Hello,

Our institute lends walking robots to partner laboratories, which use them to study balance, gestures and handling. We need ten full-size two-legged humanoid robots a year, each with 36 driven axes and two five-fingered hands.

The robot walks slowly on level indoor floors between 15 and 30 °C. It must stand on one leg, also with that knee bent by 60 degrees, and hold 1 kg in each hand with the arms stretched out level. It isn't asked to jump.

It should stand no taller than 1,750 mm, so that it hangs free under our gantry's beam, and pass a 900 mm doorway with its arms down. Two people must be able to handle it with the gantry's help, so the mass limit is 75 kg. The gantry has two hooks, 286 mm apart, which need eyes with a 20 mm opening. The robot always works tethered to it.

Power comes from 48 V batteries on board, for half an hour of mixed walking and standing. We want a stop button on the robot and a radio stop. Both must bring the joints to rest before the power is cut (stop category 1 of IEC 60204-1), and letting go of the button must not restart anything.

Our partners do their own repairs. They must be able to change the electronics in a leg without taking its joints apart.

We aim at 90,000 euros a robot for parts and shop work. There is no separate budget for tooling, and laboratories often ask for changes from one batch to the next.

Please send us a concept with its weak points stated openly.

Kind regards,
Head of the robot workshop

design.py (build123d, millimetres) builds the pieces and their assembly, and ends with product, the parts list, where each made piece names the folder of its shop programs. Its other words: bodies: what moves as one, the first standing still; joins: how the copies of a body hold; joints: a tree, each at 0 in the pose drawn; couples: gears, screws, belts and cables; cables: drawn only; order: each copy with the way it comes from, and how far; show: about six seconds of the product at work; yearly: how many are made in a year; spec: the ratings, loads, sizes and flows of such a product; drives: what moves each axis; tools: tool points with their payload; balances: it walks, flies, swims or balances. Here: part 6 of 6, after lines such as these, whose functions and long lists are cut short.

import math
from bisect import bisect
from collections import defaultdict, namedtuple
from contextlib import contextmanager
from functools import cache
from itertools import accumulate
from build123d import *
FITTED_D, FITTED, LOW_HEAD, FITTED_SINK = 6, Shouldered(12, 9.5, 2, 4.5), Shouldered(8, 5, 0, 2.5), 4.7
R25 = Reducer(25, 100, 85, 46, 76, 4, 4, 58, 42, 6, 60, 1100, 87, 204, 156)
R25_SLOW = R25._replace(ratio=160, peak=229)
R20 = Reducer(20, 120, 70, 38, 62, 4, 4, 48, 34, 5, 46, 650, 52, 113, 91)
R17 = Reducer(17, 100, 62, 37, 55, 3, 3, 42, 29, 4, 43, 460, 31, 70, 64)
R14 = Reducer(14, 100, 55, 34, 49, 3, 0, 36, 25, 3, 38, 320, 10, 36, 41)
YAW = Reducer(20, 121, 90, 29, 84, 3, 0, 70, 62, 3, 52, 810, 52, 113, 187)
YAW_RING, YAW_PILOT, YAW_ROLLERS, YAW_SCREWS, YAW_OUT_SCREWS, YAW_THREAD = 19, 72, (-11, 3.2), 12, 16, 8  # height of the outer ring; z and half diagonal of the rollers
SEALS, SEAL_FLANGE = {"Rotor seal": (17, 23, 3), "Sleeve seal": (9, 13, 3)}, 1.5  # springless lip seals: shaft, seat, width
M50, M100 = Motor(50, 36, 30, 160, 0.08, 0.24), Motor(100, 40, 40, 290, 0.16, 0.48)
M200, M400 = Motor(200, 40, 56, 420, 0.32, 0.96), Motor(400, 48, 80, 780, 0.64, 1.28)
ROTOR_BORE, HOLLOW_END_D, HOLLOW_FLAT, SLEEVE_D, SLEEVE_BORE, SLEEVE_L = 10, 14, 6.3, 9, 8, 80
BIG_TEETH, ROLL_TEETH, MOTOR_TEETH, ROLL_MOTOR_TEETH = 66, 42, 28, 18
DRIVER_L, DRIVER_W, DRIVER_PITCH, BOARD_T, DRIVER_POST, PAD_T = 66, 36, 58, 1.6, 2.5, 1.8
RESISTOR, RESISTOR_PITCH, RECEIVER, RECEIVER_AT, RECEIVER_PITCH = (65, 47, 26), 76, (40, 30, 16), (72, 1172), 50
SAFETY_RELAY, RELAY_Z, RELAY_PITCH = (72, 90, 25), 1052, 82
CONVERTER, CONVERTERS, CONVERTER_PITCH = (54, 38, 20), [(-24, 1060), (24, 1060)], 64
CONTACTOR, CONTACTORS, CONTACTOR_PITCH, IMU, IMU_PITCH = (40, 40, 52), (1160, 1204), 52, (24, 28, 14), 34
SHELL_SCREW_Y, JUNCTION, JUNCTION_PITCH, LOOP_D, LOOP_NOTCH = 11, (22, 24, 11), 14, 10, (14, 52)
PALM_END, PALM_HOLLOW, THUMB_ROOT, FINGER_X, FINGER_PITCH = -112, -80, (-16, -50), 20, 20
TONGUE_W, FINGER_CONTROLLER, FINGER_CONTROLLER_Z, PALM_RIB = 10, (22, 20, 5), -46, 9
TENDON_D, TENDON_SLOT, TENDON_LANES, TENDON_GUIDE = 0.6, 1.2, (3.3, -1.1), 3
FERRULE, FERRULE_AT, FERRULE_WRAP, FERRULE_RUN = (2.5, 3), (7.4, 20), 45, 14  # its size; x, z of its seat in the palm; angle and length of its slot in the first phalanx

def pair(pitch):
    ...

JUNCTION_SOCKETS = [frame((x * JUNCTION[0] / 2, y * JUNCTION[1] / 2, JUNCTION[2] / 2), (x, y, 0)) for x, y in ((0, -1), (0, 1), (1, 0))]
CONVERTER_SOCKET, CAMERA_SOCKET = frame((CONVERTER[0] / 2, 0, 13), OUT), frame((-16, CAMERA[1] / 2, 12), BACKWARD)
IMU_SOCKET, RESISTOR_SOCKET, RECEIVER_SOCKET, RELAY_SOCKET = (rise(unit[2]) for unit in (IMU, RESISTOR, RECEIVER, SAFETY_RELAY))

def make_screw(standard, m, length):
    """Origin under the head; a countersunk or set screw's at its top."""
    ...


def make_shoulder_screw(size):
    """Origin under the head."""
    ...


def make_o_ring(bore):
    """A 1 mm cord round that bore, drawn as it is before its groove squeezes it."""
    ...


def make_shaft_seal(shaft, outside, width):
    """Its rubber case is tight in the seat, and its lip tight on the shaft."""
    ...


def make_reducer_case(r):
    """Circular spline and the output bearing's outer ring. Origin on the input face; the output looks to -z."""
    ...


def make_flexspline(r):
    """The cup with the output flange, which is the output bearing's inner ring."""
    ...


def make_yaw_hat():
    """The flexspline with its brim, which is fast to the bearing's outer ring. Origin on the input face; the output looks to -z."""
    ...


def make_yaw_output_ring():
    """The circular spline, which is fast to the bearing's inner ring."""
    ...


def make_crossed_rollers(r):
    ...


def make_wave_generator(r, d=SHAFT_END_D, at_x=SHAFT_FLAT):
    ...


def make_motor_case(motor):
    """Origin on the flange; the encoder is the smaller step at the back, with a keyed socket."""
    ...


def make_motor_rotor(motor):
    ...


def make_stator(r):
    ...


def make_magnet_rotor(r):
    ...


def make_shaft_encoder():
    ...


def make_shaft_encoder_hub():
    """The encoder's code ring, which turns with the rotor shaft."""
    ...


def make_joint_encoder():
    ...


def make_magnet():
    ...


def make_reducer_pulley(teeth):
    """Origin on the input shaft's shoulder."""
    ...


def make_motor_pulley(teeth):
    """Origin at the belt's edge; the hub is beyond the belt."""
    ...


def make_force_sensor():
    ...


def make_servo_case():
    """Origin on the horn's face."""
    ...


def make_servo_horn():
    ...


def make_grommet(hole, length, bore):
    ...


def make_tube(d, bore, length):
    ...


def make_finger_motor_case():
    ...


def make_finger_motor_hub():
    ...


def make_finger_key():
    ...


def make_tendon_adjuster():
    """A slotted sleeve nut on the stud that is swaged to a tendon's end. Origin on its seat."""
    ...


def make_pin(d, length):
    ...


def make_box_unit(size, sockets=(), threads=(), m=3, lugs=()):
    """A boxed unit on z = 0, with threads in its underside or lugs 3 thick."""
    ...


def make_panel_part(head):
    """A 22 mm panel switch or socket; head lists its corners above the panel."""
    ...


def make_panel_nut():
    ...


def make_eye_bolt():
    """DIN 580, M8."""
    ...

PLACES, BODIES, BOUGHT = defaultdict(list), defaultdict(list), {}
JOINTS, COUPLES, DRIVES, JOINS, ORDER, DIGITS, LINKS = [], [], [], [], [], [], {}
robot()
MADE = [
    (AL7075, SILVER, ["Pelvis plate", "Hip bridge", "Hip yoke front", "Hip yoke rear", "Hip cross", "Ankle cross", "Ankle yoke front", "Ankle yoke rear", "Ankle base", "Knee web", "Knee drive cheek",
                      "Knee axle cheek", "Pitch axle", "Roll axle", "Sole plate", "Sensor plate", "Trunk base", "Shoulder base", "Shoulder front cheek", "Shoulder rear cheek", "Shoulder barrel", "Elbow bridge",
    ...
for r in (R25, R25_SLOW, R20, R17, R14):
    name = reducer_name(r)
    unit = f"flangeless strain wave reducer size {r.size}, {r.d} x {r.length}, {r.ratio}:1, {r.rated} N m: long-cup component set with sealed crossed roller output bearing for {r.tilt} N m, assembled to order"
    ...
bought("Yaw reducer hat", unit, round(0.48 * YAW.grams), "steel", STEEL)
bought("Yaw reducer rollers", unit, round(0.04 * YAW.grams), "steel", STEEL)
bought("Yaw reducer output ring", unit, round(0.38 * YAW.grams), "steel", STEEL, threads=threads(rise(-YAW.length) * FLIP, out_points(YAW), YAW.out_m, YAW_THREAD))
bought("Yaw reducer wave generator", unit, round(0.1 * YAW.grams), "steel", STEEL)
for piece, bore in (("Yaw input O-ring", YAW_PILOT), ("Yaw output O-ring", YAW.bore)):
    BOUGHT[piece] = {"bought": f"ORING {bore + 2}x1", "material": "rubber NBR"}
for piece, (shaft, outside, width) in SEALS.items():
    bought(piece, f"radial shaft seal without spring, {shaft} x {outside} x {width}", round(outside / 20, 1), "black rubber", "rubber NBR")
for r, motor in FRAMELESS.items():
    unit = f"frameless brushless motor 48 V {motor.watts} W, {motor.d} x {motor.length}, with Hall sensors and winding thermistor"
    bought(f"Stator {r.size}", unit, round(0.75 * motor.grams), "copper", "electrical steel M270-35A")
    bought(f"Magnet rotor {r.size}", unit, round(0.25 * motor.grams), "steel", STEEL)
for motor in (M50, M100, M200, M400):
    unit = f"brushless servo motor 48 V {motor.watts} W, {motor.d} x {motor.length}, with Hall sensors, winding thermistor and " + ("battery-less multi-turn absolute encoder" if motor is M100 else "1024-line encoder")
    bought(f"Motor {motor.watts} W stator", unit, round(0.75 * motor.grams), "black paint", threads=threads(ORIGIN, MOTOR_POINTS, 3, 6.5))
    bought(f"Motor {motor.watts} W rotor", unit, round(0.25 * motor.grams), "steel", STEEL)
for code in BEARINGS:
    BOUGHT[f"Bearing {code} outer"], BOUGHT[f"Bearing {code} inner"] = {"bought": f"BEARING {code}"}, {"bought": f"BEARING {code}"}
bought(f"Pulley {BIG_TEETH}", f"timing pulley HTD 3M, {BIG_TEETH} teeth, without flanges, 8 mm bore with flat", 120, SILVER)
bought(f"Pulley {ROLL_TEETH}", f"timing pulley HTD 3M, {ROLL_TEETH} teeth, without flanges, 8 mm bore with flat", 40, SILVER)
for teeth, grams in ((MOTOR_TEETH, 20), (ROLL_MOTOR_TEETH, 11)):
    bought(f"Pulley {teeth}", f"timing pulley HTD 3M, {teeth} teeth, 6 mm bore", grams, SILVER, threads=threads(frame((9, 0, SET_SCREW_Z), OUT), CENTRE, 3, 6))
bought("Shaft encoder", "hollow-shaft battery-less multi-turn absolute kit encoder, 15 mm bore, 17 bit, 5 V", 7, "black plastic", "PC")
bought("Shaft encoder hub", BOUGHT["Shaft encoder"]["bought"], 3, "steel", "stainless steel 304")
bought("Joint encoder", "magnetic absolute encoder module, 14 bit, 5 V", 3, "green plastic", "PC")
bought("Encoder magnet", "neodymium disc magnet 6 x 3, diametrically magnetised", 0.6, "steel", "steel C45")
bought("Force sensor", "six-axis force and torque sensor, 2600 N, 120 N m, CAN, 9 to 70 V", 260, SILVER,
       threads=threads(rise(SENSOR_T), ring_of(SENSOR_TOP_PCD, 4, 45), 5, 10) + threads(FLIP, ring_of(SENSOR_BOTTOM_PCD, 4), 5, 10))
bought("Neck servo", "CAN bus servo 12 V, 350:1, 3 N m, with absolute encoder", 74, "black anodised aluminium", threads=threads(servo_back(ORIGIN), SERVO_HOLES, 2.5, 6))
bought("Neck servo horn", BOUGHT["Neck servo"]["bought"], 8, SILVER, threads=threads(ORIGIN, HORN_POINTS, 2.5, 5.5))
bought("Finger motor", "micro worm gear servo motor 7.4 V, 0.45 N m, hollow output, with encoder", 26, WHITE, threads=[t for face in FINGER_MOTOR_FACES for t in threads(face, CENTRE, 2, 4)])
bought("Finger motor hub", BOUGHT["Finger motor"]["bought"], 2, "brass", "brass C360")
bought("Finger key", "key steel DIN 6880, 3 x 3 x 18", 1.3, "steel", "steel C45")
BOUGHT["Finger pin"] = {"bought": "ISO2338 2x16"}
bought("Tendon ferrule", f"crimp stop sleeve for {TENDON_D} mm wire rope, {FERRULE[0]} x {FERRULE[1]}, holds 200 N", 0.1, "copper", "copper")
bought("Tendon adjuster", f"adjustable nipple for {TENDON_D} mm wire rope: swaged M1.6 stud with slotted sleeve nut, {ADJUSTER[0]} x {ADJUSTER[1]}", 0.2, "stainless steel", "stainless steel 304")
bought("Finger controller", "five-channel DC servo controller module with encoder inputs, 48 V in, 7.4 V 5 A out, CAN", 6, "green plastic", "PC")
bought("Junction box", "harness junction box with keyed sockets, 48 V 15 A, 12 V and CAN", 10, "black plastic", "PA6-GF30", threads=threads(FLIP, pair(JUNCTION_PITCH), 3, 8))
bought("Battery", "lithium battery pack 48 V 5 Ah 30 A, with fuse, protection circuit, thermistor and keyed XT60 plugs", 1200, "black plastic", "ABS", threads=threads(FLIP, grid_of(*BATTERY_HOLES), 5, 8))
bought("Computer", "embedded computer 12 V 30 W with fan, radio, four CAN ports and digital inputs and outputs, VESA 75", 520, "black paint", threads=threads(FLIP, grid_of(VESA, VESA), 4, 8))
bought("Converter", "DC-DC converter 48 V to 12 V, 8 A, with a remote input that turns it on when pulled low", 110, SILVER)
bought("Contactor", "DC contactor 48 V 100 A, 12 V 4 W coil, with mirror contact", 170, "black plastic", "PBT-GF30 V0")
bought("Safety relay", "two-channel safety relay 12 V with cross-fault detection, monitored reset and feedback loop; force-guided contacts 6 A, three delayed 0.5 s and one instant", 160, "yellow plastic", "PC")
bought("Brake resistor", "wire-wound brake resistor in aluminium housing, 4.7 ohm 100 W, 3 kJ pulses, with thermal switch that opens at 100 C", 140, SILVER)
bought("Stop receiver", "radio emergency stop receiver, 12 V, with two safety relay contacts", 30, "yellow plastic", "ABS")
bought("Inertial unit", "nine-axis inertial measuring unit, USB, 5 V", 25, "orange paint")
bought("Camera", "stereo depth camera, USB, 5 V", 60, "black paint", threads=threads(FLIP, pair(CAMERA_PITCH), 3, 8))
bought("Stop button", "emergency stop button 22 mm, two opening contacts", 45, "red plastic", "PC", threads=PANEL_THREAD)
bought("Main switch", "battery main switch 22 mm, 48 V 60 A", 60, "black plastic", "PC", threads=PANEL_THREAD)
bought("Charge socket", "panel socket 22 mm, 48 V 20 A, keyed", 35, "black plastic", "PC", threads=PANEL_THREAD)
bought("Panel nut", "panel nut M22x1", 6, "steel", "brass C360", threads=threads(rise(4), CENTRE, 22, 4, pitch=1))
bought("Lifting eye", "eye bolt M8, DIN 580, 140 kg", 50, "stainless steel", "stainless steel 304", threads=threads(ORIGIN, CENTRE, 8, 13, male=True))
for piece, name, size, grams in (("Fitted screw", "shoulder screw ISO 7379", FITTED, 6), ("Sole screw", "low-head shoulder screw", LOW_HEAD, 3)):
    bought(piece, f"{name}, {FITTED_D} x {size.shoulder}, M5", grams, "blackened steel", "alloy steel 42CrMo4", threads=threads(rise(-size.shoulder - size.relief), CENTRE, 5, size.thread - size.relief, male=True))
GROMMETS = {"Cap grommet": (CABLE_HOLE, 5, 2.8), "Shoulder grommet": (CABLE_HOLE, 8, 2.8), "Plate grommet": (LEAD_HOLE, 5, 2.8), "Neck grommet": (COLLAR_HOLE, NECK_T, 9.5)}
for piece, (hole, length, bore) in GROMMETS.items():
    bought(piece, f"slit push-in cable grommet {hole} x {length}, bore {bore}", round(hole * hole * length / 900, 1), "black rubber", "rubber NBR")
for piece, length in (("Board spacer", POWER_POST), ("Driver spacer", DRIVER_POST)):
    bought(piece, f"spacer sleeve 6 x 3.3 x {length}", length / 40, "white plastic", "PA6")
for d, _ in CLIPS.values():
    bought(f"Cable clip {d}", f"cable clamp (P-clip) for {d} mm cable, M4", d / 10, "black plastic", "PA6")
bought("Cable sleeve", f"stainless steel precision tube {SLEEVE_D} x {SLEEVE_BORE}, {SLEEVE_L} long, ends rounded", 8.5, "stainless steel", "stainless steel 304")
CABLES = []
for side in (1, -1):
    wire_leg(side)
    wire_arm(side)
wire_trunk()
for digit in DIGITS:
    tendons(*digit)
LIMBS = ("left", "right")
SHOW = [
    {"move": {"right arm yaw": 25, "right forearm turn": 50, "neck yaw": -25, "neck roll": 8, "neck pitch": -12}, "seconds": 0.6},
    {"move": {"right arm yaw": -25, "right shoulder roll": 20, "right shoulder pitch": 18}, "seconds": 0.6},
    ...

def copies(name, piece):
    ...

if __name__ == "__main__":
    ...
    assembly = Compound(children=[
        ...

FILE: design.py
        *copies("Converter", make_box_unit(CONVERTER, [CONVERTER_SOCKET], lugs=pair(CONVERTER_PITCH))),  # Converter
        *copies("Countersunk screw M3x10", make_screw("ISO10642", 3, 10)),  # Countersunk screw M3x10
        *copies("Countersunk screw M3x12", make_screw("ISO10642", 3, 12)),  # Countersunk screw M3x12
        *copies("Countersunk screw M5x16", make_screw("ISO10642", 5, 16)),  # Countersunk screw M5x16
        *copies("Dowel 3x12", make_pin(3, 12)),  # Dowel 3x12
        *copies("Dowel 3x16", make_pin(3, 16)),  # Dowel 3x16
        *copies("Dowel 4x12", make_pin(4, 12)),  # Dowel 4x12
        *copies("Driver spacer", make_tube(6, 3.3, DRIVER_POST)),  # Driver spacer
        *copies("Encoder magnet", make_magnet()),  # Encoder magnet
        *copies("Finger controller", make_box_unit(FINGER_CONTROLLER)),  # Finger controller
        *copies("Finger key", make_finger_key()),  # Finger key
        *copies("Finger motor", make_finger_motor_case()),  # Finger motor
        *copies("Finger motor hub", make_finger_motor_hub()),  # Finger motor hub
        *copies("Finger pin", make_pin(2, 16)),  # Finger pin
        *copies("Fitted screw", make_shoulder_screw(FITTED)),  # Fitted screw
        *copies("Force sensor", make_force_sensor()),  # Force sensor
        *copies("Inertial unit", make_box_unit(IMU, [IMU_SOCKET], lugs=pair(IMU_PITCH))),  # Inertial unit
        *copies("Joint encoder", make_joint_encoder()),  # Joint encoder
        *copies("Junction box", make_box_unit(JUNCTION, JUNCTION_SOCKETS, pair(JUNCTION_PITCH))),  # Junction box
        *copies("Lifting eye", make_eye_bolt()),  # Lifting eye
        *copies("Magnet rotor 14", make_magnet_rotor(R14)),  # Magnet rotor 14
        *copies("Magnet rotor 17", make_magnet_rotor(R17)),  # Magnet rotor 17
        *copies("Main switch", make_panel_part([(29, 0), (29, 5), (18, 5), (18, 16, 2)])),  # Main switch
        *copies("Motor 100 W rotor", make_motor_rotor(M100)),  # Motor 100 W rotor
        *copies("Motor 100 W stator", make_motor_case(M100)),  # Motor 100 W stator
        *copies("Motor 200 W rotor", make_motor_rotor(M200)),  # Motor 200 W rotor
        *copies("Motor 200 W stator", make_motor_case(M200)),  # Motor 200 W stator
        *copies("Motor 400 W rotor", make_motor_rotor(M400)),  # Motor 400 W rotor
        *copies("Motor 400 W stator", make_motor_case(M400)),  # Motor 400 W stator
        *copies("Motor 50 W rotor", make_motor_rotor(M50)),  # Motor 50 W rotor
        *copies("Motor 50 W stator", make_motor_case(M50)),  # Motor 50 W stator
        *copies("Neck grommet", make_grommet(*GROMMETS["Neck grommet"])),  # Neck grommet
        *copies("Neck servo", make_servo_case()),  # Neck servo
        *copies("Neck servo horn", make_servo_horn()),  # Neck servo horn
        *copies("O-ring 14", make_o_ring(R14.bore)),  # O-ring 14
        *copies("O-ring 17", make_o_ring(R17.bore)),  # O-ring 17
        *copies("O-ring 20", make_o_ring(R20.bore)),  # O-ring 20
        *copies("O-ring 25", make_o_ring(R25.bore)),  # O-ring 25
        *copies("Panel nut", make_panel_nut()),  # Panel nut
        *copies("Plate grommet", make_grommet(*GROMMETS["Plate grommet"])),  # Plate grommet
        *copies("Pulley 18", make_motor_pulley(ROLL_MOTOR_TEETH)),  # Pulley 18
        *copies("Pulley 28", make_motor_pulley(MOTOR_TEETH)),  # Pulley 28
        *copies("Pulley 42", make_reducer_pulley(ROLL_TEETH)),  # Pulley 42
        *copies("Pulley 66", make_reducer_pulley(BIG_TEETH)),  # Pulley 66
        *copies("Reducer 14 case", make_reducer_case(R14)),  # Reducer 14 case
        *copies("Reducer 14 flexspline", make_flexspline(R14)),  # Reducer 14 flexspline
        *copies("Reducer 14 hollow generator", make_wave_generator(R14, HOLLOW_END_D, HOLLOW_FLAT)),  # Reducer 14 hollow generator
        *copies("Reducer 14 rollers", make_crossed_rollers(R14)),  # Reducer 14 rollers
        *copies("Reducer 14 wave generator", make_wave_generator(R14)),  # Reducer 14 wave generator
        *copies("Reducer 17 case", make_reducer_case(R17)),  # Reducer 17 case
        *copies("Reducer 17 flexspline", make_flexspline(R17)),  # Reducer 17 flexspline
        *copies("Reducer 17 rollers", make_crossed_rollers(R17)),  # Reducer 17 rollers
        *copies("Reducer 17 wave generator", make_wave_generator(R17)),  # Reducer 17 wave generator
        *copies("Reducer 20 case", make_reducer_case(R20)),  # Reducer 20 case
        *copies("Reducer 20 flexspline", make_flexspline(R20)),  # Reducer 20 flexspline
        *copies("Reducer 20 rollers", make_crossed_rollers(R20)),  # Reducer 20 rollers
        *copies("Reducer 20 wave generator", make_wave_generator(R20)),  # Reducer 20 wave generator
        *copies("Reducer 25 case", make_reducer_case(R25)),  # Reducer 25 case
        *copies("Reducer 25 flexspline", make_flexspline(R25)),  # Reducer 25 flexspline
        *copies("Reducer 25 rollers", make_crossed_rollers(R25)),  # Reducer 25 rollers
        *copies("Reducer 25 wave generator", make_wave_generator(R25)),  # Reducer 25 wave generator
        *copies("Reducer 25-160 case", make_reducer_case(R25_SLOW)),  # Reducer 25-160 case
        *copies("Reducer 25-160 flexspline", make_flexspline(R25_SLOW)),  # Reducer 25-160 flexspline
        *copies("Reducer 25-160 rollers", make_crossed_rollers(R25_SLOW)),  # Reducer 25-160 rollers
        *copies("Reducer 25-160 wave generator", make_wave_generator(R25_SLOW)),  # Reducer 25-160 wave generator
        *copies("Rotor seal", make_shaft_seal(*SEALS["Rotor seal"])),  # Rotor seal
        *copies("Safety relay", make_box_unit(SAFETY_RELAY, [RELAY_SOCKET], lugs=pair(RELAY_PITCH))),  # Safety relay
        *copies("Set screw M3x6", make_screw("ISO4026", 3, 6)),  # Set screw M3x6
        *copies("Shaft encoder", make_shaft_encoder()),  # Shaft encoder
        *copies("Shaft encoder hub", make_shaft_encoder_hub()),  # Shaft encoder hub
        *copies("Shoulder grommet", make_grommet(*GROMMETS["Shoulder grommet"])),  # Shoulder grommet
        *copies("Sleeve seal", make_shaft_seal(*SEALS["Sleeve seal"])),  # Sleeve seal
        *copies("Sole screw", make_shoulder_screw(LOW_HEAD)),  # Sole screw
        *copies("Stator 14", make_stator(R14)),  # Stator 14
        *copies("Stator 17", make_stator(R17)),  # Stator 17
        *copies("Stop button", make_panel_part([(29, 0), (29, 8), (16, 8), (16, 16), (38, 16), (38, 24, 3)])),  # Stop button
        *copies("Stop receiver", make_box_unit(RECEIVER, [RECEIVER_SOCKET], lugs=pair(RECEIVER_PITCH))),  # Stop receiver
        *copies("Tapping screw 2.9x13", make_screw("TAPPING", 2.9, 13)),  # Tapping screw 2.9x13
        *copies("Tapping screw 2.9x9.5", make_screw("TAPPING", 2.9, 9.5)),  # Tapping screw 2.9x9.5
        *copies("Tendon adjuster", make_tendon_adjuster()),  # Tendon adjuster
        *copies("Tendon ferrule", make_tube(FERRULE[0], TENDON_D, FERRULE[1])),  # Tendon ferrule
        *copies("Yaw input O-ring", make_o_ring(YAW_PILOT)),  # Yaw input O-ring
        *copies("Yaw output O-ring", make_o_ring(YAW.bore)),  # Yaw output O-ring
        *copies("Yaw reducer hat", make_yaw_hat()),  # Yaw reducer hat
        *copies("Yaw reducer output ring", make_yaw_output_ring()),  # Yaw reducer output ring
        *copies("Yaw reducer rollers", make_crossed_rollers(YAW)),  # Yaw reducer rollers
        *copies("Yaw reducer wave generator", make_wave_generator(YAW)),  # Yaw reducer wave generator
    ])

product = {
    "name": "ART Robot third-generation humanoid",
    "yearly": 10,
    "pieces": {**{name: {"folder": name.lower().replace(" ", "_"), "material": material, "finish": finish} for material, finish, names in MADE for name in names}, **BOUGHT},
    "bodies": dict(BODIES),
    "joins": JOINS,
    "joints": JOINTS,
    "couples": COUPLES,
    "drives": DRIVES,
    "tools": [{"on": f"Palm {hand}-1", "at": LINKS[f"{hand} forearm turn link"].point((0, 0, PALM_END)), "payload_kg": 1} for hand in LIMBS],
    "balances": True,
    "cables": CABLES,
    "order": ORDER,
    "show": SHOW,
    "spec": {"grams": 65000, "volts": 48, "run_hours": 0.5},
}
